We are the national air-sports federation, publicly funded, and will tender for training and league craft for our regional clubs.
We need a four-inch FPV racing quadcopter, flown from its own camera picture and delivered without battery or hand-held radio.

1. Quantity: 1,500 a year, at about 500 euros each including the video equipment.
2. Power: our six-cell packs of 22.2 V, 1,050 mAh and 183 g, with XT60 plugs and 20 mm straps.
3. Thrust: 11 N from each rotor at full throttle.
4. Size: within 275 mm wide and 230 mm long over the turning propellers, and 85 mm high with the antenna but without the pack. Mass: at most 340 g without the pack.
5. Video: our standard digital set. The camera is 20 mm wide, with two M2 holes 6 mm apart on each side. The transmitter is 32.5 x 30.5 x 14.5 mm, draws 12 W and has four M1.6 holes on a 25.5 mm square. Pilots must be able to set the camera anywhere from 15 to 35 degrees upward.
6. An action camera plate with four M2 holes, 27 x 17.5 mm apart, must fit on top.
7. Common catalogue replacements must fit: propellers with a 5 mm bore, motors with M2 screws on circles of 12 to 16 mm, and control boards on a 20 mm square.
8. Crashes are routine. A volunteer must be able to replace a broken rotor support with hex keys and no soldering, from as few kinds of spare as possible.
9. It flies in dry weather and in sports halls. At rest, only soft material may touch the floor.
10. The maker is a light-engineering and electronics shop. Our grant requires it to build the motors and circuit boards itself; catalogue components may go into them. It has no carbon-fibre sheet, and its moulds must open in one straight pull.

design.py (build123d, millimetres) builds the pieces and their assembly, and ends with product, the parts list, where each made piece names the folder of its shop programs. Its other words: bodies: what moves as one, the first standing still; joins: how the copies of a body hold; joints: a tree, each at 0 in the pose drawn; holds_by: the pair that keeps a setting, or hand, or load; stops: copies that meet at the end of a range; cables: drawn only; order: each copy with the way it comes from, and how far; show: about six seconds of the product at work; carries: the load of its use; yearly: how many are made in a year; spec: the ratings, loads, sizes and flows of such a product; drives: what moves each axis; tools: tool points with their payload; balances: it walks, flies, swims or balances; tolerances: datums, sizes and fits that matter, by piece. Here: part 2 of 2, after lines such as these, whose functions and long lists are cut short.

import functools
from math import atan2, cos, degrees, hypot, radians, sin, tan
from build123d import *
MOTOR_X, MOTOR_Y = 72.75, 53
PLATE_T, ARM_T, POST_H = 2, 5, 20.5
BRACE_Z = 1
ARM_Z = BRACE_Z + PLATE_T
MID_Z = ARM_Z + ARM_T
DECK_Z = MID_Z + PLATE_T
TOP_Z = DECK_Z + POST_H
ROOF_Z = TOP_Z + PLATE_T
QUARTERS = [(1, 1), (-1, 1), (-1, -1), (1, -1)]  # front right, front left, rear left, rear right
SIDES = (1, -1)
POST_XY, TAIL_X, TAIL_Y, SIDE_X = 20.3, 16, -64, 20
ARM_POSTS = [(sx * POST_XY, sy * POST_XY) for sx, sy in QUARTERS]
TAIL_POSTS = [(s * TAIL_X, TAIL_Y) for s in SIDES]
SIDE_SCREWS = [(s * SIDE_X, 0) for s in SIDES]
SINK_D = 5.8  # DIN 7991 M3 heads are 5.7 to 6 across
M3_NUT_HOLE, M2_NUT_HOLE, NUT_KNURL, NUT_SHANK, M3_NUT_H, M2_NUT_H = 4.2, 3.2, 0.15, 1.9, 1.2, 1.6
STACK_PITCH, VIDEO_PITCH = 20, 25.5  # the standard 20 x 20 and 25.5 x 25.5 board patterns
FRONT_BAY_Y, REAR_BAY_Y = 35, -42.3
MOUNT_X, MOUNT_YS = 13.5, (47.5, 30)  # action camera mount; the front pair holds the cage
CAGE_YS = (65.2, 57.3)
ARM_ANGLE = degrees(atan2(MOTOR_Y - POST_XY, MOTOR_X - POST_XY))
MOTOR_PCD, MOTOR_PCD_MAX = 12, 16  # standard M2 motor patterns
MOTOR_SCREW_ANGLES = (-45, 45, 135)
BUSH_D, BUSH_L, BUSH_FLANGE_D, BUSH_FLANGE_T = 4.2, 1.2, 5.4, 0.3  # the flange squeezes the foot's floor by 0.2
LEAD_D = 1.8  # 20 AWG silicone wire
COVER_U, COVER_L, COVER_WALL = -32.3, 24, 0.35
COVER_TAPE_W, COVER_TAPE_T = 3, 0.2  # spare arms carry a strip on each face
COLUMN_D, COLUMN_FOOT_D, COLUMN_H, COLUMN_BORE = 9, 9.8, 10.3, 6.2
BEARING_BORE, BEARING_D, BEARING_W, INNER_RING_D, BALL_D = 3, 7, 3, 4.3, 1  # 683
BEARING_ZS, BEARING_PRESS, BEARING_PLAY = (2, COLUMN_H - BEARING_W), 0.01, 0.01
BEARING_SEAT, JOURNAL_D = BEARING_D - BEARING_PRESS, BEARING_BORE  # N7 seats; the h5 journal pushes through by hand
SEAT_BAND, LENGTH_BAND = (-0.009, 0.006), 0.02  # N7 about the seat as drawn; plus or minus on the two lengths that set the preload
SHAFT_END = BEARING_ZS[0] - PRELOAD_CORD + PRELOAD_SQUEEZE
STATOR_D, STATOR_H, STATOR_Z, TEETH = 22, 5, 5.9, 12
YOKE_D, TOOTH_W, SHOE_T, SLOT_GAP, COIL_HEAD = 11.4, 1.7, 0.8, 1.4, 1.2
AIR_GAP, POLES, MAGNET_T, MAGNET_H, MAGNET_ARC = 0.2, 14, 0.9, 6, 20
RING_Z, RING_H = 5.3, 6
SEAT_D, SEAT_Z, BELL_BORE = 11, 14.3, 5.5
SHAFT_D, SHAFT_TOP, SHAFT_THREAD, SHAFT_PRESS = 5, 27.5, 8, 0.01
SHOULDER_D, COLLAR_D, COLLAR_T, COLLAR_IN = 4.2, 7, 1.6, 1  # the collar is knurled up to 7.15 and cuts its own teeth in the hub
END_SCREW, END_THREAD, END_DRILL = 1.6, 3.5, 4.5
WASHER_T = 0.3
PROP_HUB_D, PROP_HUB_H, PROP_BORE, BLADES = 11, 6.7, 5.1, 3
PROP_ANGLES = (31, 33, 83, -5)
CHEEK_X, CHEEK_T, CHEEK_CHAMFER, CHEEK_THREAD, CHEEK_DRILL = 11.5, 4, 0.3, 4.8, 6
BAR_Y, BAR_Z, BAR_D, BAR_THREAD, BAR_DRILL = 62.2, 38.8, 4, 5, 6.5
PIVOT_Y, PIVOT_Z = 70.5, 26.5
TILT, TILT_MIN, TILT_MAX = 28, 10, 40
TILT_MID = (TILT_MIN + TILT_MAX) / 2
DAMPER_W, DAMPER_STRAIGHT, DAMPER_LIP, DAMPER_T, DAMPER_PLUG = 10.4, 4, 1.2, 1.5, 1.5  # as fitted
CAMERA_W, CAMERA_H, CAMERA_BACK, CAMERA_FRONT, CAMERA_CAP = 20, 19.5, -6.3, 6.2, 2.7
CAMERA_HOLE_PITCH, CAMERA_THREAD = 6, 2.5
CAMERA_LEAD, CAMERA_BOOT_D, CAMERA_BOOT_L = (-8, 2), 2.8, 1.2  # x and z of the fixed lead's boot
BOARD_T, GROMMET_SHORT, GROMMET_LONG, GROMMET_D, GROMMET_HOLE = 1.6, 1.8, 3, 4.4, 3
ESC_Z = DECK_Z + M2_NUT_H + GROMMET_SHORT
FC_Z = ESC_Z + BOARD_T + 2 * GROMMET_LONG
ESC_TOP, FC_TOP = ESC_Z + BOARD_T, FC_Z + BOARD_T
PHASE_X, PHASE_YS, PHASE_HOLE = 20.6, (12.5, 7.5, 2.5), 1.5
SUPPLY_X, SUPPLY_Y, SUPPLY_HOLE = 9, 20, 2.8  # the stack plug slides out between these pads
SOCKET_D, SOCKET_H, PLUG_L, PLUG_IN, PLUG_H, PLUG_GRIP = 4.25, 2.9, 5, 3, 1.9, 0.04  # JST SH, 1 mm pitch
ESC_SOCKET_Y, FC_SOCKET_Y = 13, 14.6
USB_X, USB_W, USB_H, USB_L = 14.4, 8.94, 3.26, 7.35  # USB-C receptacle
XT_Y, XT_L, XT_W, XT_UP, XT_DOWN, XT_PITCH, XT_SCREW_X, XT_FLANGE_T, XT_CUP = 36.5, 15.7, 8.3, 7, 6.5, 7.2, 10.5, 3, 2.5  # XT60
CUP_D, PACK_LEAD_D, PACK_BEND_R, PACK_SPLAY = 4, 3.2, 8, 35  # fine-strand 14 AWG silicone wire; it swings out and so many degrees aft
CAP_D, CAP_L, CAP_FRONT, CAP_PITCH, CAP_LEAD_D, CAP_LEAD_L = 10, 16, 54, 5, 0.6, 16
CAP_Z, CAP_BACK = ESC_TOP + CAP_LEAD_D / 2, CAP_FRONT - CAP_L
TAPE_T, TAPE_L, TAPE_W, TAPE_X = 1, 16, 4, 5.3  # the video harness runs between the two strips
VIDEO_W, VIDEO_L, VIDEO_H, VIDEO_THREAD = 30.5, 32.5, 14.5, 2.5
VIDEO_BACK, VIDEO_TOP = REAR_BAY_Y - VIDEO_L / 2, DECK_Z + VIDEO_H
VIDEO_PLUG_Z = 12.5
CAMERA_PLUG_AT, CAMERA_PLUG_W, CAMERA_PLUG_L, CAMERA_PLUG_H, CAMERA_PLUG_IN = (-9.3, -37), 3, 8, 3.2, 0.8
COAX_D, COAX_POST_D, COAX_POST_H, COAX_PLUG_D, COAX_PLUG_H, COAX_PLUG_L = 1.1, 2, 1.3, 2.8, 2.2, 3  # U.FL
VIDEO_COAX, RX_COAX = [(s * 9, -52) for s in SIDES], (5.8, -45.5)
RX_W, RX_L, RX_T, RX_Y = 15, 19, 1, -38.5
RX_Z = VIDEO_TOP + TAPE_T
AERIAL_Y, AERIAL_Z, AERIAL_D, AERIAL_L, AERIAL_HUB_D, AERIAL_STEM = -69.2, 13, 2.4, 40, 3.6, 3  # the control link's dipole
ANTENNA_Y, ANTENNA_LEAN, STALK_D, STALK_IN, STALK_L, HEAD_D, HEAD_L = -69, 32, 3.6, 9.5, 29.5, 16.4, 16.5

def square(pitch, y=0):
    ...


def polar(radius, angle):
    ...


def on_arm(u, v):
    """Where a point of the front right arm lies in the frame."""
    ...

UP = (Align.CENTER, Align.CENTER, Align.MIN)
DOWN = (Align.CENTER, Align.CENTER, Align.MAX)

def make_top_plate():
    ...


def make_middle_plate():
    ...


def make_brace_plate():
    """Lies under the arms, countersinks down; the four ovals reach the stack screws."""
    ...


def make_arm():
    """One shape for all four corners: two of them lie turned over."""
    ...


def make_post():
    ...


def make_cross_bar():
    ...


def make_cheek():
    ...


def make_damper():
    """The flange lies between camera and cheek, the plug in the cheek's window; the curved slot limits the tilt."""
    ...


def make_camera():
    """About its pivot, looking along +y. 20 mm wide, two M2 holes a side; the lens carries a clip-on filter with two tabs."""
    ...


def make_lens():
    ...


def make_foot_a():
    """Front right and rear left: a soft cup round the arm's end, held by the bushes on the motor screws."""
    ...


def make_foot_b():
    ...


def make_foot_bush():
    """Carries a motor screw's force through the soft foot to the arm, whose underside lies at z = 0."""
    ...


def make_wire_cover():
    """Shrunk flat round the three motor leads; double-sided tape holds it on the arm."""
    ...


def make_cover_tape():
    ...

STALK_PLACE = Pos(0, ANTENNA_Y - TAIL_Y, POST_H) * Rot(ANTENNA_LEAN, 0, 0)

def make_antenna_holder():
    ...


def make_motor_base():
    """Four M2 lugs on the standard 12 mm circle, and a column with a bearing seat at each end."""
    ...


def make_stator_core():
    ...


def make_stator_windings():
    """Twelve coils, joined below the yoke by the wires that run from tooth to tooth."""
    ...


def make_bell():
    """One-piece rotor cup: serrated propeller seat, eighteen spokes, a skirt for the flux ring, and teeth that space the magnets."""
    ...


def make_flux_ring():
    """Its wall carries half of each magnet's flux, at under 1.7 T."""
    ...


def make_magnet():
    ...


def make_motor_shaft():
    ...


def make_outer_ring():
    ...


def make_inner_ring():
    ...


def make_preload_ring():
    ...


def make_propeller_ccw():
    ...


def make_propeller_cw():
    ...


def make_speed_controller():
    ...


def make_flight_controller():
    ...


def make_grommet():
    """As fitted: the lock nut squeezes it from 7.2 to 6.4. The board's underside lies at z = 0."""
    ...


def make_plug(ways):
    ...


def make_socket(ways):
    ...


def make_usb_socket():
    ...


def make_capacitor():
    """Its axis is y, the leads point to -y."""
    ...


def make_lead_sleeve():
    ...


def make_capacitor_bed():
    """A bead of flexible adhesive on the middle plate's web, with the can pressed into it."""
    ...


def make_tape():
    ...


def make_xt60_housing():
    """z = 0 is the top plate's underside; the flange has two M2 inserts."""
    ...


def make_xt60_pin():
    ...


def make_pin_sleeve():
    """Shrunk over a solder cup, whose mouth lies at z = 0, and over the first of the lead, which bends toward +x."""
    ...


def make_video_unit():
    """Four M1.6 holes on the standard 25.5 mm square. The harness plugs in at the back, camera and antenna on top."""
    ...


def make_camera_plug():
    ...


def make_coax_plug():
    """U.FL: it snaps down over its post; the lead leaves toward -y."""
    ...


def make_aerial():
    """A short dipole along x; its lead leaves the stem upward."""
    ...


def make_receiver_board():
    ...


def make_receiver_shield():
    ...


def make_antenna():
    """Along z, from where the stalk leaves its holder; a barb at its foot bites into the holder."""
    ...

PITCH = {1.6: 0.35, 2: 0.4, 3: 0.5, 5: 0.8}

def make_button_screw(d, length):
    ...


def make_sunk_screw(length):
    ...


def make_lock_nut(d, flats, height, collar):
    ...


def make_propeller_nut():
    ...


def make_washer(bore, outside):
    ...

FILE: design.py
def make_press_nut(d, flange, height, hole):
    with BuildPart() as nut:
        Cylinder(flange / 2, height, align=UP)
        Cylinder((hole + NUT_KNURL) / 2, NUT_SHANK, align=DOWN)
        Hole(d / 2)
    return nut.part


# ---- Places
OVER = Rot(180, 0, 0)
ARM_ANGLES = (ARM_ANGLE, 180 - ARM_ANGLE, 180 + ARM_ANGLE, -ARM_ANGLE)
HANDS = [sx * sy for sx, sy in QUARTERS]  # -1: the arm lies turned over
MOTORS = [Location((sx * MOTOR_X, sy * MOTOR_Y, MID_Z), angle) for (sx, sy), angle in zip(QUARTERS, ARM_ANGLES)]
PROPS = [Location((sx * MOTOR_X, sy * MOTOR_Y, MID_Z + SEAT_Z), angle) for (sx, sy), angle in zip(QUARTERS, PROP_ANGLES)]
CAMERA = Pos(0, PIVOT_Y, PIVOT_Z) * Rot(TILT, 0, 0)
DAMPERS = [Pos(s * CAMERA_W / 2, PIVOT_Y, PIVOT_Z) * Rot(TILT_MID, 0, 0) * Plane((0, 0, 0), (0, s, 0), (s, 0, 0)).location for s in SIDES]
ESC_SOCKET = Pos(0, ESC_SOCKET_Y, ESC_TOP + SOCKET_H / 2)
FC_SOCKET = Pos(0, FC_SOCKET_Y, FC_TOP + SOCKET_H / 2)
FC_VIDEO_SOCKET = Pos(0, -FC_SOCKET_Y, FC_Z - SOCKET_H / 2) * OVER
VIDEO_SOCKET = Location((0, VIDEO_BACK, VIDEO_PLUG_Z), 180)
FC_RX_SOCKET = Pos(0, -FC_SOCKET_Y, FC_TOP + SOCKET_H / 2) * Rot(0, 0, 180)
RX_SOCKET = Pos(0, RX_Y + RX_L / 2, RX_Z + RX_T + SOCKET_H / 2)
ANTENNA = Pos(0, TAIL_Y, DECK_Z) * STALK_PLACE
COAX_PLUGS = [Pos(x, y, VIDEO_TOP) for x, y in VIDEO_COAX] + [Pos(*RX_COAX, RX_Z + RX_T)]
CUPS = [Location((s * XT_PITCH / 2, XT_Y, TOP_Z - XT_DOWN - XT_CUP), s * (90 - PACK_SPLAY) - 90) for s in SIDES]
STACK = square(STACK_PITCH)
MOTOR_BOLTS = [at * Pos(*polar(MOTOR_PCD / 2, hand * a), -ARM_T) for at, hand in zip(MOTORS, HANDS) for a in MOTOR_SCREW_ANGLES]

if __name__ == "__main__":
    arm, post, cheek, damper, cover = make_arm(), make_post(), make_cheek(), make_damper(), make_wire_cover()
    foot_a, foot_b, prop_ccw, prop_cw = make_foot_a(), make_foot_b(), make_propeller_ccw(), make_propeller_cw()
    base, core, windings, bell, shaft = make_motor_base(), make_stator_core(), make_stator_windings(), make_bell(), make_motor_shaft()
    flux_ring, magnet, outer_ring = make_flux_ring(), make_magnet(), make_outer_ring()
    inner_ring, shaft_washer, stack_washer = make_inner_ring(), make_washer(1.7, 5), make_washer(2.2, 5)
    m2 = {length: make_button_screw(2, length) for length in (5, 6, 10, 20)}
    sunk = {length: make_sunk_screw(length) for length in (8, 10, 14)}
    tail_screw, video_screw, shaft_screw = make_button_screw(3, 8), make_button_screw(1.6, 4), make_button_screw(END_SCREW, 3)
    prop_nut, lock_nut = make_propeller_nut(), make_lock_nut(2, 4, 1.6, 0.6)
    m3_nut, m2_nut = make_press_nut(3, 6, M3_NUT_H, M3_NUT_HOLE), make_press_nut(2, 4.4, M2_NUT_H, M2_NUT_HOLE)
    grommet, tape, xt60_pin, bush, lead_sleeve = make_grommet(), make_tape(), make_xt60_pin(), make_foot_bush(), make_lead_sleeve()
    preload_ring, pin_sleeve, coax_plug = make_preload_ring(), make_pin_sleeve(), make_coax_plug()
    cover_tape = make_cover_tape()
    socket, plug = ({ways: make(ways) for ways in (4, 6, 8)} for make in (make_socket, make_plug))
    assembly = Compound(children=[
        Location((0, 0, MID_Z)) * make_middle_plate(),  # Middle plate-1
        Location((0, 0, TOP_Z)) * make_top_plate(),  # Top plate-1
        Location((0, 0, ARM_Z)) * OVER * make_brace_plate(),  # Brace plate-1
        *[at * (Pos(0, 0, -ARM_T) if hand > 0 else OVER) * arm for at, hand in zip(MOTORS, HANDS)],  # Arm
        *[Location((x, y, DECK_Z)) * post for x, y in ARM_POSTS + TAIL_POSTS],  # Post
        *[Location((x, y, DECK_Z)) * m3_nut for x, y in SIDE_SCREWS],  # Side nut
        *[Location((x, y, BRACE_Z)) * OVER * sunk[10] for x, y in SIDE_SCREWS],  # Side screw
        *[Location((x, y, BRACE_Z)) * OVER * sunk[14] for x, y in ARM_POSTS],  # Arm screw
        *[Location((x, y, MID_Z)) * OVER * tail_screw for x, y in TAIL_POSTS],  # Tail screw
        *[Location((x, y, ROOF_Z)) * sunk[8] for x, y in ARM_POSTS + TAIL_POSTS],  # Top screw
        *[Location((s * MOUNT_X, MOUNT_YS[1], TOP_Z)) * OVER * m2_nut for s in SIDES],  # Mount nut
        *[Location((s * XT_SCREW_X, XT_Y, ROOF_Z)) * m2[5] for s in SIDES],  # Deck screw
        *[at * Pos(0, 0, -MID_Z) * foot_a for at in MOTORS[0::2]],  # Foot A
        *[at * Pos(0, 0, -MID_Z) * foot_b for at in MOTORS[1::2]],  # Foot B
        *[at * Pos(COVER_U, 0, COVER_TAPE_T) * cover for at in MOTORS],  # Wire cover
        *[at * Pos(COVER_U, 0) * cover_tape for at in MOTORS],  # Cover tape
        *[at * bush for at in MOTOR_BOLTS],  # Foot bush
        *[at * Pos(0, 0, -BUSH_L) * OVER * m2[10] for at in MOTOR_BOLTS],  # Motor screw
        *[at * base for at in MOTORS],  # Motor base
        *[at * core for at in MOTORS],  # Stator core
        *[at * windings for at in MOTORS],  # Stator windings
        *[at * Pos(0, 0, z) * outer_ring for at in MOTORS for z in BEARING_ZS],  # Bearing outer ring
        *[at * Pos(0, 0, z) * inner_ring for at in MOTORS for z in BEARING_ZS],  # Bearing inner ring
        *[at * shaft for at in MOTORS],  # Motor shaft
        *[at * bell for at in MOTORS],  # Bell
        *[at * Pos(0, 0, RING_Z) * flux_ring for at in MOTORS],  # Flux ring
        *[at * Rot(0, 0, k * 360 / POLES) * magnet for at in MOTORS for k in range(POLES)],  # Magnet
        *[at * Pos(0, 0, (SHAFT_END + BEARING_ZS[0]) / 2) * preload_ring for at in MOTORS],  # Preload ring
        *[at * Pos(0, 0, SHAFT_END - WASHER_T) * shaft_washer for at in MOTORS],  # Shaft washer
        *[at * Pos(0, 0, SHAFT_END - WASHER_T) * OVER * shaft_screw for at in MOTORS],  # Shaft screw
        *[at * prop_cw for at in PROPS[0::2]],  # Propeller CW
        *[at * prop_ccw for at in PROPS[1::2]],  # Propeller CCW
        *[at * Pos(0, 0, PROP_HUB_H) * prop_nut for at in PROPS],  # Propeller nut
        *[Plane.YZ.offset(s * MOUNT_X).location * cheek for s in SIDES],  # Cheek
        Location((0, BAR_Y, BAR_Z), (0, 90, 0)) * make_cross_bar(),  # Cross bar-1
        *[Location((s * (CHEEK_X + CHEEK_T), BAR_Y, BAR_Z), (0, s * 90, 0)) * make_button_screw(2, 8) for s in SIDES],  # Bar screw
        *[Location((s * MOUNT_X, y, MID_Z)) * OVER * m2[6] for s in SIDES for y in CAGE_YS],  # Cage screw
        *[Location((s * MOUNT_X, MOUNT_YS[0], ROOF_Z)) * m2[6] for s in SIDES],  # Cage screw
        *[at * damper for at in DAMPERS],  # Damper
        CAMERA * make_camera(),  # Camera-1
        CAMERA * make_lens(),  # Lens-1
        *[CAMERA * Location((s * (CAMERA_W / 2 + DAMPER_T + DAMPER_PLUG), 0, z), (0, s * 90, 0)) * m2[5] for s in SIDES for z in (0, -CAMERA_HOLE_PITCH)],  # Camera screw
        *[Location((x, y, MID_Z - WASHER_T)) * stack_washer for x, y in STACK],  # Stack washer
        *[Location((x, y, MID_Z - WASHER_T)) * OVER * m2[20] for x, y in STACK],  # Stack screw
        *[Location((x, y, DECK_Z)) * m2_nut for x, y in STACK],  # Stack nut
        *[Location((x, y, ESC_Z)) * grommet for x, y in STACK],  # Grommet
        *[Location((x, y, FC_TOP)) * OVER * grommet for x, y in STACK],  # Grommet
        *[Location((x, y, FC_TOP + GROMMET_SHORT)) * lock_nut for x, y in STACK],  # Stack lock nut
        Location((0, 0, ESC_Z)) * make_speed_controller(),  # Speed controller-1
        Location((0, 0, FC_Z)) * make_flight_controller(),  # Flight controller-1
        Location((USB_X, 0, FC_TOP + USB_H / 2)) * make_usb_socket(),  # USB socket-1
        *[at * socket[8] for at in (ESC_SOCKET, FC_SOCKET)],  # Stack socket
        *[at * plug[8] for at in (ESC_SOCKET, FC_SOCKET)],  # Stack plug
        FC_VIDEO_SOCKET * socket[6],  # Video socket-1
        *[at * plug[6] for at in (FC_VIDEO_SOCKET, VIDEO_SOCKET)],  # Video plug
        *[at * socket[4] for at in (FC_RX_SOCKET, RX_SOCKET)],  # Receiver socket
        *[at * plug[4] for at in (FC_RX_SOCKET, RX_SOCKET)],  # Receiver plug
        Location((0, CAP_BACK, CAP_Z)) * make_capacitor(),  # Capacitor-1
        *[Location((s * CAP_PITCH / 2, CAP_BACK, CAP_Z)) * lead_sleeve for s in SIDES],  # Lead sleeve
        Location((0, 0, DECK_Z)) * make_capacitor_bed(),  # Capacitor bed-1
        *[Location((s * TAPE_X, RX_Y, VIDEO_TOP)) * tape for s in SIDES],  # Foam tape
        Location((0, XT_Y, TOP_Z)) * make_xt60_housing(),  # Battery connector-1
        *[Location((s * XT_PITCH / 2, XT_Y, TOP_Z)) * xt60_pin for s in SIDES],  # Battery pin
        *[at * pin_sleeve for at in CUPS],  # Pin sleeve
        Location((0, REAR_BAY_Y, DECK_Z)) * make_video_unit(),  # Video unit-1
        *[Location((x, y, MID_Z)) * OVER * video_screw for x, y in square(VIDEO_PITCH, REAR_BAY_Y)],  # Video screw
        Location((0, RX_Y, RX_Z)) * make_receiver_board(),  # Receiver-1
        Location((0, RX_Y, RX_Z)) * make_receiver_shield(),  # Receiver shield-1
        Location((0, TAIL_Y, DECK_Z)) * make_antenna_holder(),  # Antenna holder-1
        ANTENNA * make_antenna(),  # Antenna-1
        Location((0, AERIAL_Y, AERIAL_Z)) * make_aerial(),  # Receiver aerial-1
        *[at * coax_plug for at in COAX_PLUGS],  # Coax plug
        Location((*CAMERA_PLUG_AT, VIDEO_TOP - CAMERA_PLUG_IN)) * make_camera_plug(),  # Camera plug-1
    ])


# ---- Product
def copies(name, first, last=None):
    return [f"{name}-{k}" for k in range(first, (last or first) + 1)]


def share(name, each, n):
    """The copies of a piece that belong to motor n."""
    return copies(name, each * (n - 1) + 1, each * n)


def thread(male, d, start, end):
    return {"male": male, "d": d, "pitch": PITCH[d], "from": list(start), "to": list(end)}


def screw(kind, d, length, plain=0.0, finish="steel"):
    return {"bought": f"{kind} socket screw M{d}x{length}, class 10.9, plated, with thread lock patch", "material": "steel", "finish": finish,
            "threads": [thread(True, d, (0, 0, -plain), (0, 0, -length))]}


def press_nut(d, hole, height):
    return {"bought": f"knurled press nut M{d} for a {hole} mm hole in 2 mm laminate", "material": "steel", "finish": "steel",
            "threads": [thread(False, d, (0, 0, -NUT_SHANK), (0, 0, height))]}


def made(folder, material, finish, **more):
    return {"folder": folder, "material": material, "finish": finish, **more}


def unit(name, material, finish, grams, **more):
    return {"bought": name, "material": material, "finish": finish, "grams": grams, **more}


def step(names, way=None, travel=30):
    return {"put": names if isinstance(names, list) else [names], **({"from": list(way), "travel": travel} if way else {})}


def point(place, *at):
    return list((place * Pos(*at)).position)


def heading(place, *way):
    return list(((place * Pos(*way)).position - place.position).normalized())


def wire(d, colour, *stations):
    return {"d": d, "finish": f"{colour} rubber", "through": [s if isinstance(s[0], str) else ["frame", list(s[0]), list(s[1])] for s in stations]}


ABOVE, BELOW, AHEAD, BEHIND = (0, 0, 1), (0, 0, -1), (0, 1, 0), (0, -1, 0)
ROTORS = ["front right rotor", "front left rotor", "rear left rotor", "rear right rotor"]
PROPELLERS = ["Propeller CW-1", "Propeller CCW-1", "Propeller CW-2", "Propeller CCW-2"]
FEET = ["Foot A-1", "Foot B-1", "Foot A-2", "Foot B-2"]
NUMBERS = (1, 2, 3, 4)
SEATS, LAND_R = [[BEARING_SEAT / 2, 0, z + BEARING_W / 2] for z in BEARING_ZS], (COLUMN_BORE + BEARING_SEAT) / 4  # on the base's bearing seats and their shoulders
LEAD_TURNS = [((23.7, 19.5, 14.1), (-0.4, -1, 0.9)), ((24.4, 18.6, 12.3), (-0.6, -1, 0.5)), ((25.2, 17.4, 11.2), (-0.7, -1, 0.45))]  # stacked beside the post


def motor_lead(sx, sy, k):
    """Phase k: from under the windings, along the arm through its cover, round the outside of the post, to its pad."""
    v, low, pad = (1 - k) * LEAD_D, MID_Z + COVER_TAPE_T + COVER_WALL + LEAD_D / 2, ESC_TOP + LEAD_D / 2 + 0.1
    inward = (*polar(-1, ARM_ANGLE), 0)
    way = [((*on_arm(-7.5, v), MID_Z + STATOR_Z - COIL_HEAD - 0.4), (*inward[:2], -0.9)),
           ((*on_arm(-17, v), low), inward),
           ((*on_arm(COVER_U - COVER_L / 2 - 3.5, v), low), inward),
           LEAD_TURNS[k],
           *([((PHASE_X + 2.6, PHASE_YS[k] + 5, ESC_TOP + 0.7), (-0.2, -1, 0.3))] if k else []),
           ((PHASE_X, PHASE_YS[k], pad), (-0.7, -1, 0))]
    return wire(LEAD_D, "black", *[[(sx * x, sy * y, z) for x, y, z in station] for station in way])


def pack_lead(s, cup, colour):
    """From the bottom of its cup, down and out past the capacitor, and up onto its pad."""
    across, down = polar(PACK_BEND_R, 45)
    return wire(PACK_LEAD_D, colour, (point(cup, 0, 0, XT_CUP), BELOW), (point(cup, 0, 0, 0), BELOW),
                (point(cup, PACK_BEND_R - across, 0, -down), heading(cup, down, 0, -across)),
                ((s * 11.6, 28.8, 14.6), (s * 0.45, -1, 0.45)), ((s * SUPPLY_X, SUPPLY_Y, ESC_TOP + PACK_LEAD_D / 2 + 0.1), (s * -0.8, -1, -0.3)))


def harness(start, end, colours, *between):
    """Wires of 28 AWG, 1 mm apart, from plug to plug; between are the y, z and heading of the points on their way."""
    out, back = heading(start, 0, 1, 0), heading(end, 0, -1, 0)
    for k, colour in enumerate(colours):
        x = k - (len(colours) - 1) / 2
        a, b = ([x, *point(at, 0, PLUG_L - PLUG_IN, 0)[1:]] for at in (start, end))
        yield wire(0.7, colour, (a, out), *[((x, y, z), way) for y, z, way in between], (b, back))


def coax_end(plug):
    return point(plug, 0, -COAX_PLUG_L, COAX_POST_H), AHEAD


def motor_steps(n):
    """The magnets go into their pockets, north and south inward in turn. Once cured, the rotor is balanced with putty under its spokes, to G6.3."""
    return [{"group": f"rotor {n}", "steps": [step(f"Bell-{n}"), step(f"Motor shaft-{n}", BELOW), step(f"Flux ring-{n}", BELOW),
                                              step(share("Magnet", POLES, n), BELOW)]},
            {"group": f"motor {n}", "steps": [
                step(f"Motor base-{n}"),
                step([f"Bearing outer ring-{2 * n - 1}", f"Bearing inner ring-{2 * n - 1}"], BELOW),
                step([f"Bearing outer ring-{2 * n}", f"Bearing inner ring-{2 * n}"], ABOVE),
                step([f"Stator core-{n}", f"Stator windings-{n}"], ABOVE), step(f"@rotor {n}", ABOVE),
                step(f"Preload ring-{n}", BELOW), step(f"Shaft washer-{n}", BELOW), step(f"Shaft screw-{n}", BELOW)]}]


CARBON, ALLOY = "phenolic laminate", "aluminium 7075-T6"
WEAVE, SOFT_BLACK, WHITE = "#4c4c4e plastic", "#1c1c1d plastic", "#ece8dc plastic"
STATOR = "wound stator for brushless outrunner motor 2205, 12 teeth, 2450 KV, 25.2 V 28 A"
CAMERA_UNIT = "HD camera of the digital video unit, 1/1.7 inch, 155 degrees, with filter"
XT60, RECEIVER = "XT60E panel connector, male, 60 A", "2.4 GHz control receiver with U.FL socket, 5 V 0.1 A"

# Supply rails
#   VBAT  22.2 V (25.2 V full), under 8 A in hover, 4 x 15 A lasting, 4 x 28 A for seconds: pack, keyed XT60 with sleeved cups, two 14 AWG leads,
#         speed controller, with 470 uF and a 26 V suppressor at its pads, and 10 uF at each half bridge of 40 V transistors
#   VBAT  0.8 A, behind a 2 A fuse on the speed controller: stack harness to the flight controller
#   +12V  1 A: regulator on the flight controller; video harness to the video unit (7.4 to 26.4 V), which feeds the camera and the passive antenna
#   +10V  0.1 A and +3V3 0.05 A: regulators on the speed controller, for its gate drivers and processors
#   +5V   0.6 A and +3V3 0.3 A: regulators on the flight controller, for the receiver, and for processor, gyro, barometer and log memory;
#         regulator and USB socket each feed +5V through a diode, so that neither feeds the other
# Each motor: its own six-transistor bridge and three 20 AWG leads; position from back-EMF, braking by the bridge; no encoder or fan.
# Unchecked, a motor would draw 40 A at full throttle: the shunts' signal goes to all four bridges' processors, which hold the pack to 4 x 28 A.
# The bridges have no fuse, as in all such craft: shunts and a divider also report the pack's current and voltage to the flight controller.
# Control link: receiver on its four-way harness, coaxial lead to the dipole behind the frame.
# Stop: the receiver's disarm channel, or loss of its link, stops all four bridges; the XT60 is the only isolator.
product = {
    "name": "Four-inch FPV camera quadcopter",
    "yearly": 1500,
    "pieces": {
        "Middle plate": made("middle_plate", CARBON, WEAVE),
        "Top plate": made("top_plate", CARBON, "#646466 plastic"),
        "Brace plate": made("brace_plate", CARBON, WEAVE),
        "Arm": made("arm", CARBON, "#3a3a3c plastic"),
        "Post": made("post", ALLOY, "#505052 anodised aluminium"),
        "Cheek": made("cheek", ALLOY, "#77777a anodised aluminium"),
        "Cross bar": made("cross_bar", ALLOY, "#5a5a5c anodised aluminium"),
        "Damper": made("damper", "TPU", "#48484a plastic"),
        "Foot A": made("foot_a", "TPU", SOFT_BLACK),
        "Foot B": made("foot_b", "TPU", SOFT_BLACK),
        "Antenna holder": made("antenna_holder", "TPU", SOFT_BLACK),
        "Motor base": made("motor_base", ALLOY, "#2a2a2c anodised aluminium"),
        "Bell": made("bell", ALLOY, "#3c3c3e anodised aluminium"),
        "Flux ring": made("flux_ring", "mild steel S235", "blackened steel"),
        "Motor shaft": made("motor_shaft", "stainless steel 420", "stainless steel", threads=[
            thread(True, 5, (0, 0, SHAFT_TOP - SHAFT_THREAD), (0, 0, SHAFT_TOP))]),
        "Speed controller": made("speed_controller", "FR4", "#1d5a26 plastic"),
        "Flight controller": made("flight_controller", "FR4", "#1d5a26 plastic"),
        **{f"Propeller {hand}": unit(f"standard propeller 4 x 3 inch, three blades, 5 mm bore, balanced, {hand}", "PC", "#707072 plastic", 2.3)
           for hand in ("CW", "CCW")},
        "Stator core": unit(STATOR, "electrical steel", "#2f3a33 paint", 5),
        "Stator windings": unit(STATOR, "copper", "copper", 4.5),
        "Magnet": unit("arc magnet N52H for brushless outrunner motor 2205, 4.1 x 6 x 0.9, nickel plated", "neodymium", "nickel", 0.165),
        "Bearing outer ring": {"bought": "BEARING 683"},
        "Bearing inner ring": {"bought": "BEARING 683"},
        "Preload ring": {"bought": "ORING 3x1"},
        "Shaft washer": {"bought": "large washer M1.6, 1.7 x 5 x 0.3", "material": "stainless steel", "finish": "stainless steel"},
        "Propeller nut": {"bought": "flanged nylon-insert lock nut M5 for propellers, flange 11", "material": "steel", "finish": "zinc steel",
                          "threads": [thread(False, SHAFT_D, (0, 0, 0), (0, 0, 4.7))]},
        "Stack washer": {"bought": "ISO7089 M2"},
        "Stack lock nut": {"bought": "ISO10511 M2"},
        "Side nut": press_nut(3, M3_NUT_HOLE, M3_NUT_H),
        "Stack nut": press_nut(2, M2_NUT_HOLE, M2_NUT_H),
        "Mount nut": press_nut(2, M2_NUT_HOLE, M2_NUT_H),
        "Foot bush": {"bought": "flanged steel spacer M2, 4.2 x 1.2, flange 5.4", "material": "steel", "finish": "blackened steel"},
        "Tail screw": {"bought": "ISO7380 M3x8", "finish": "steel"},  # goes in with thread locker
        **{name: screw("DIN 7991 countersunk", 3, length, SINK_D / 2 - 1.5) for name, length in (("Top screw", 8), ("Side screw", 10), ("Arm screw", 14))},
        **{name: screw("button head", 2, length) for name, length in (
            ("Deck screw", 5), ("Camera screw", 5), ("Cage screw", 6), ("Bar screw", 8), ("Motor screw", 10), ("Stack screw", 20))},
        "Video screw": screw("button head", 1.6, 4),
        "Shaft screw": screw("button head", END_SCREW, 3),
        "Grommet": unit("silicone damping grommet M2 x 7.2 for a 3 mm board hole", "silicone", "#2a2a2a rubber", 0.07),
        "Foam tape": unit("double-sided foam tape 4 x 1, 16 long", "foam", "#333333 rubber", 0.02),
        "Wire cover": unit("PVC heat-shrink sleeving 6.4, 24 long", "PVC", "#262627 plastic", 0.15),
        "Cover tape": unit("double-sided adhesive tape 3 x 0.2, 24 long", "foam", "#333333 rubber", 0.02),
        "Pin sleeve": unit("polyolefin heat-shrink sleeving 6.4, 6 long", "HDPE", "#1c1c1d plastic", 0.03),
        "Capacitor bed": unit("flexible polyurethane adhesive, 0.05 ml", "rubber", "#333333 rubber", 0.06),
        "Camera": unit(CAMERA_UNIT, "aluminium", "#19191a paint", 8.5, threads=[
            thread(False, 2, (s * CAMERA_W / 2, 0, z), (s * (CAMERA_W / 2 - CAMERA_THREAD), 0, z)) for s in SIDES for z in (0, -CAMERA_HOLE_PITCH)]),
        "Lens": unit(CAMERA_UNIT, "glass", "#55585e plastic", 0.5),
        "Video unit": unit("digital HD video transmitter 32.5 x 30.5 x 14.5, 7.4 to 26.4 V 12 W", "aluminium", "#3e3e40 paint", 28, threads=[
            thread(False, 1.6, (x, y, 0), (x, y, VIDEO_THREAD)) for x, y in square(VIDEO_PITCH)]),
        "Antenna": unit("dual-band antenna of the digital video unit, two coaxial leads", "ABS", "#2b2b2c plastic", 3.5),
        "Receiver aerial": unit("2.4 GHz short T aerial, 40 mm, on a coaxial lead", "PVC", "#1c1c1d plastic", 0.6),
        "Coax plug": unit("U.FL coaxial plug for a 1.13 mm lead", "brass", "gold", 0.05),
        "Camera plug": unit("micro-coaxial plug of the camera's lead", "stainless steel", "#38383a paint", 0.1),
        "Receiver": unit(RECEIVER, "FR4", "#17458f plastic", 0.8),
        "Receiver shield": unit(RECEIVER, "steel", "#38383a paint", 0.4),
        "Battery connector": unit(XT60, "PA6", "#e9b820 plastic", 2.2, threads=[
            thread(False, 2, (s * XT_SCREW_X, 0, 0), (s * XT_SCREW_X, 0, -XT_FLANGE_T)) for s in SIDES]),
        "Battery pin": unit(XT60, "brass", "gold", 1.3),
        "Capacitor": unit("low-ESR electrolytic capacitor 470 uF 35 V, 10 x 16", "aluminium", "#47474a plastic", 2.1),
        "Lead sleeve": unit("silicone sleeving, 0.6 bore", "silicone", "black rubber", 0.01),
        "USB socket": unit("USB-C receptacle, 16 pins, surface mount", "stainless steel", "stainless steel", 0.6),
        **{f"{name} {part}": unit(f"JST SH {part}, {ways} ways, 1 A", "PA6", WHITE, 0.025 * ways)
           for name, ways in (("Stack", 8), ("Video", 6), ("Receiver", 4)) for part in ("socket", "plug")},
    },
    "bodies": {
        "frame": ["Middle plate-1"],
        **{rotor: [f"{name}-{n}" for name in ("Bell", "Motor shaft", "Flux ring", "Preload ring", "Shaft washer", "Shaft screw", "Propeller nut")]
           + share("Magnet", POLES, n) + share("Bearing inner ring", 2, n) + [PROPELLERS[n - 1]] for n, rotor in zip(NUMBERS, ROTORS)},
        "camera": ["Camera-1", "Lens-1"] + copies("Camera screw", 1, 4),
    },
    "joins": [
        *[[ring, f"Motor base-{n}", "press"] for n in NUMBERS for ring in share("Bearing outer ring", 2, n)],
        *[[f"Stator core-{n}", f"Motor base-{n}", "glue"] for n in NUMBERS],
        *[[f"Motor shaft-{n}", f"Bell-{n}", "press"] for n in NUMBERS],  # the pilot centres; the knurl holds 5 N m against the nut's 2
        *[[f"Flux ring-{n}", f"Bell-{n}", "glue"] for n in NUMBERS],
        *[[pole, f"Flux ring-{n}", "glue"] for n in NUMBERS for pole in share("Magnet", POLES, n)],  # north and south inward in turn
        *[[f"Cover tape-{n}", part, "glue"] for n in NUMBERS for part in (f"Arm-{n}", f"Wire cover-{n}")],  # peels off by hand
        *[[f"Side nut-{n}", "Middle plate-1", "press"] for n in (1, 2)],
        *[[f"Stack nut-{n}", "Middle plate-1", "press"] for n in NUMBERS],
        *[[f"Mount nut-{n}", "Top plate-1", "press"] for n in (1, 2)],
        ["Antenna-1", "Antenna holder-1", "press"],
        ["Receiver aerial-1", "Antenna holder-1", "snap"],
        *[[f"Pin sleeve-{n}", f"Battery pin-{n}", "press"] for n in (1, 2)],  # shrunk tight
        *[[part, "Speed controller-1", "solder"] for part in ("Capacitor-1", "Stack socket-1")],
        *[[part, "Flight controller-1", "solder"] for part in ("Stack socket-2", "Video socket-1", "Receiver socket-1", "USB socket-1")],
        ["Receiver socket-2", "Receiver-1", "solder"],
        # The plugs hold by the friction of their contacts and pull out by hand
        *[[f"{name} plug-{n}", f"{name} socket-{n}", "press"] for name, n in (("Stack", 1), ("Stack", 2), ("Video", 1), ("Receiver", 1), ("Receiver", 2))],
        *[[part, "Video unit-1", "press"] for part in ("Video plug-2", "Camera plug-1", "Coax plug-1", "Coax plug-2")],
        ["Coax plug-3", "Receiver-1", "press"],
        *[["Capacitor bed-1", part, "glue"] for part in ("Middle plate-1", "Capacitor-1")],
        *[[tape, part, "glue"] for tape in copies("Foam tape", 1, 2) for part in ("Video unit-1", "Receiver-1")],
    ],
    "joints": [
        *[{"name": rotor, "type": "hinge", "on": "frame", "moves": rotor, "at": point(at, 0, 0, STATOR_Z), "axis": list(ABOVE)} for rotor, at in zip(ROTORS, MOTORS)],
        {"name": "camera tilt", "type": "hinge", "on": "frame", "moves": "camera", "at": [0, PIVOT_Y, PIVOT_Z], "axis": [1, 0, 0],
         "range": [TILT_MIN - TILT, TILT_MAX - TILT], "holds_by": ["Camera screw-2", "Damper-1"]},
    ],
    "stops": [{"joint": "camera tilt", "at": end - TILT, "between": ["Camera screw-2", "Damper-1"]} for end in (TILT_MIN, TILT_MAX)],
    # 3.9 mN m an ampere: 15 A lasting, 28 A at most; 54,400 rpm unloaded at 22.2 V. A rotor lifts 1.2 N at 12,000 rpm and 11 N at 36,500, on 24 A.
    # The nut's flange presses the propeller onto the serrated seat with 400 N (6 MPa), which passes on eight times the peak torque.
    "drives": [{"joint": rotor, "by": [f"Stator core-{n}", f"Magnet-{POLES * n}"], "rated": 0.058, "peak": 0.109, "speed": 54400 * 6, "brake": False}
               for n, rotor in zip(NUMBERS, ROTORS)],
    "tools": [{"on": "Top plate-1", "at": [0, 0, ROOF_Z], "payload_kg": 0.183}],  # the pack, which the pilot straps on
    "balances": True,

    "cables": [
        *[motor_lead(sx, sy, k) for sx, sy in QUARTERS for k in range(3)],
        *[pack_lead(*lead) for lead in zip(SIDES, CUPS, ("red", "black"))],
        *harness(ESC_SOCKET, FC_SOCKET, ["white", "white", "white", "white", "yellow", "green", "black", "red"],
                 (18.5, ESC_TOP + SOCKET_H / 2, AHEAD), (22.3, (ESC_TOP + FC_TOP + SOCKET_H) / 2, ABOVE), (18.5, FC_TOP + SOCKET_H / 2, BEHIND)),
        *harness(FC_VIDEO_SOCKET, VIDEO_SOCKET, ["yellow", "brown", "grey", "white", "black", "red"],
                 (-21.6, 17.3, BEHIND), (-24.6, 20.3, ABOVE), (-24.6, 22.4, ABOVE), (-27.4, VIDEO_TOP + 0.7, BEHIND), (VIDEO_BACK + 1.4, VIDEO_TOP + 0.7, BEHIND),
                 (VIDEO_BACK - 1.4, VIDEO_TOP - 2.3, BELOW), (VIDEO_BACK - 4.8, VIDEO_PLUG_Z + 2.8, BELOW)),
        *harness(FC_RX_SOCKET, RX_SOCKET, ["black", "black", "black", "red"], (-19.4, 26.9, ABOVE), (-22.2, 29.7, BEHIND)),
        wire(2, "black", ["camera", point(CAMERA, CAMERA_LEAD[0], CAMERA_BACK - CAMERA_BOOT_L, CAMERA_LEAD[1]), heading(CAMERA, -0.2, -1, 0)],
             ((-9.6, 54, 22), BEHIND), ((-10.4, 32, 23.5), (0, -1, 0.1)), ((-6.4, 12, 26.8), BEHIND), ((-6.4, -11, 26.8), BEHIND),
             ((-8.2, -22, 25.6), (-0.25, -1, 0)), ((CAMERA_PLUG_AT[0], CAMERA_PLUG_AT[1] + CAMERA_PLUG_L / 2, VIDEO_TOP + 1.3), BEHIND)),
        *[wire(COAX_D, "black", (point(ANTENNA, s * 0.6, 0, -STALK_IN), heading(ANTENNA, s * 0.2, 0, -1)), ((s * 6.2, -62.6, 17.1), (s, 0, 0)),
               ((s * 11.2, -62, 21.3), (s * 0.2, 0.3, 1)), coax_end(plug)) for s, plug in zip(SIDES, COAX_PLUGS)],
        wire(COAX_D, "black", ((0, AERIAL_Y, AERIAL_Z + AERIAL_STEM), ABOVE), ((3.2, AERIAL_Y, 20.4), (1, 0, 0.3)), ((6.6, AERIAL_Y, 24.9), (0, 0.1, 1)),
             ((6.6, -65.9, 28.9), (0, 1, 0.3)), coax_end(COAX_PLUGS[2])),
    ],
    "order": [
        *[s for n in NUMBERS for s in motor_steps(n)],
        {"group": "cage", "steps": [
            step(["Camera-1", "Lens-1"]), step("Damper-1", (1, 0, 0)), step("Damper-2", (-1, 0, 0)),
            step(copies("Camera screw", 1, 2), (1, 0, 0)), step(copies("Camera screw", 3, 4), (-1, 0, 0)),
            step("Cheek-1", (1, 0, 0)), step("Cross bar-1", (-1, 0, 0)), step("Bar screw-1", (1, 0, 0)),
            step("Cheek-2", (-1, 0, 0)), step("Bar screw-2", (-1, 0, 0))]},
        {"group": "capacitor", "steps": [step("Capacitor-1"), step(copies("Lead sleeve", 1, 2), BEHIND)]},
        {"group": "speed controller", "steps": [
            step("Speed controller-1"), step("Stack socket-1", ABOVE), step("@capacitor", ABOVE), step(copies("Grommet", 1, 4), ABOVE)]},
        {"group": "flight controller", "steps": [
            step("Flight controller-1"), step(["Stack socket-2", "Receiver socket-1", "USB socket-1"], ABOVE), step("Video socket-1", BELOW),
            step(copies("Grommet", 5, 8), BELOW), step(["Video plug-1", "Receiver plug-1"], BEHIND, 6)]},
        {"group": "receiver", "steps": [  # plugged to its harness in the hand, then stuck down
            step(["Receiver-1", "Receiver shield-1"]), step("Receiver socket-2", ABOVE), step("Receiver plug-2", AHEAD, 6)]},
        {"group": "tail", "steps": [step("Antenna holder-1"), step("Antenna-1", heading(ANTENNA, 0, 0, 1)),
                                    {"put": ["Receiver aerial-1"], "path": [[0, 0, 4], [0, -10, 0]]}]},
        {"group": "connector", "steps": [step(["Battery connector-1", "Battery pin-1", "Battery pin-2"]), step(copies("Pin sleeve", 1, 2), BELOW)]},
        {"group": "top", "steps": [  # the connector's leads are soldered to the board by now, and let the plate stand 12 mm above the posts while it is screwed on
            step("Top plate-1"), step(copies("Mount nut", 1, 2), BELOW), step("@connector", BELOW), step(copies("Deck screw", 1, 2), ABOVE)]},
        step("Middle plate-1"), step(copies("Side nut", 1, 2) + copies("Stack nut", 1, 4), ABOVE),
        step(copies("Stack washer", 1, 4), BELOW), step(copies("Stack screw", 1, 4), BELOW),
        *[step(f"Arm-{n}", BELOW) for n in NUMBERS], step("Brace plate-1", BELOW), step(copies("Side screw", 1, 2), BELOW),
        step(copies("Arm screw", 1, 4) + copies("Tail screw", 1, 2), BELOW), step(copies("Post", 1, 6), ABOVE),
        step(FEET, BELOW), step(copies("Foot bush", 1, 12), BELOW),
        *[step(f"@motor {n}", ABOVE) for n in NUMBERS], step(copies("Motor screw", 1, 12), BELOW),
        step(copies("Cover tape", 1, 4), ABOVE),
        step(copies("Wire cover", 1, 4), ABOVE),  # threaded over the motor leads before these are soldered
        step("Capacitor bed-1", ABOVE), step("@speed controller", ABOVE),
        step("Stack plug-1", AHEAD, 6),  # once all leads are soldered
        step("Video unit-1", ABOVE), step(copies("Video screw", 1, 4), BELOW),
        step("@flight controller", ABOVE), step(copies("Stack lock nut", 1, 4), ABOVE), step("Stack plug-2", AHEAD, 6),
        step("Video plug-2", BEHIND, 6), step(copies("Foam tape", 1, 2), ABOVE), step("@receiver", ABOVE),
        step("@cage", ABOVE, 40), step(copies("Cage screw", 1, 4), BELOW),
        step("@tail", ABOVE), step(copies("Coax plug", 1, 3) + ["Camera plug-1"], ABOVE),
        step("@top", ABOVE), step(copies("Top screw", 1, 6) + copies("Cage screw", 5, 6), ABOVE),
        step(PROPELLERS, ABOVE), step(copies("Propeller nut", 1, 4), ABOVE),
    ],
    "show": [
        {"move": {"camera tilt": TILT_MIN - TILT}, "seconds": 0.8},
        {"move": {"camera tilt": TILT_MAX - TILT}, "seconds": 1},
        {"move": {rotor: -hand * 360 for rotor, hand in zip(ROTORS, HANDS)}, "seconds": 1.2},
        {"move": {rotor: -hand * 2880 for rotor, hand in zip(ROTORS, HANDS)}, "seconds": 3, "steady": True},
    ],
    "tolerances": {
        "Motor base": {"datums": [[LAND_R, 0, BEARING_ZS[1]]],
                       "features": [*[{"at": seat, "size": list(SEAT_BAND)} for seat in SEATS],
                                    {"at": [LAND_R, 0, BEARING_ZS[0] + BEARING_W], "place": LENGTH_BAND}]},
        "Motor shaft": {"datums": [[(JOURNAL_D + SHOULDER_D) / 4, 0, COLUMN_H], [JOURNAL_D / 2, 0, BEARING_ZS[1]]],
                        "features": [{"at": [(END_SCREW + JOURNAL_D) / 4, 0, SHAFT_END], "place": LENGTH_BAND}]},
    },
    "carries": [{"on": ["Top plate-1"], "newtons": 18}],  # the pack at full thrust
    "spec": {"grams": 299, "volts": 22.2, "loads": [
        {"on": "Bell-1", "newtons": 11, "way": list(ABOVE), "at": point(MOTORS[0], 0, 0, SEAT_Z)}]},  # full thrust, the same on each arm
}
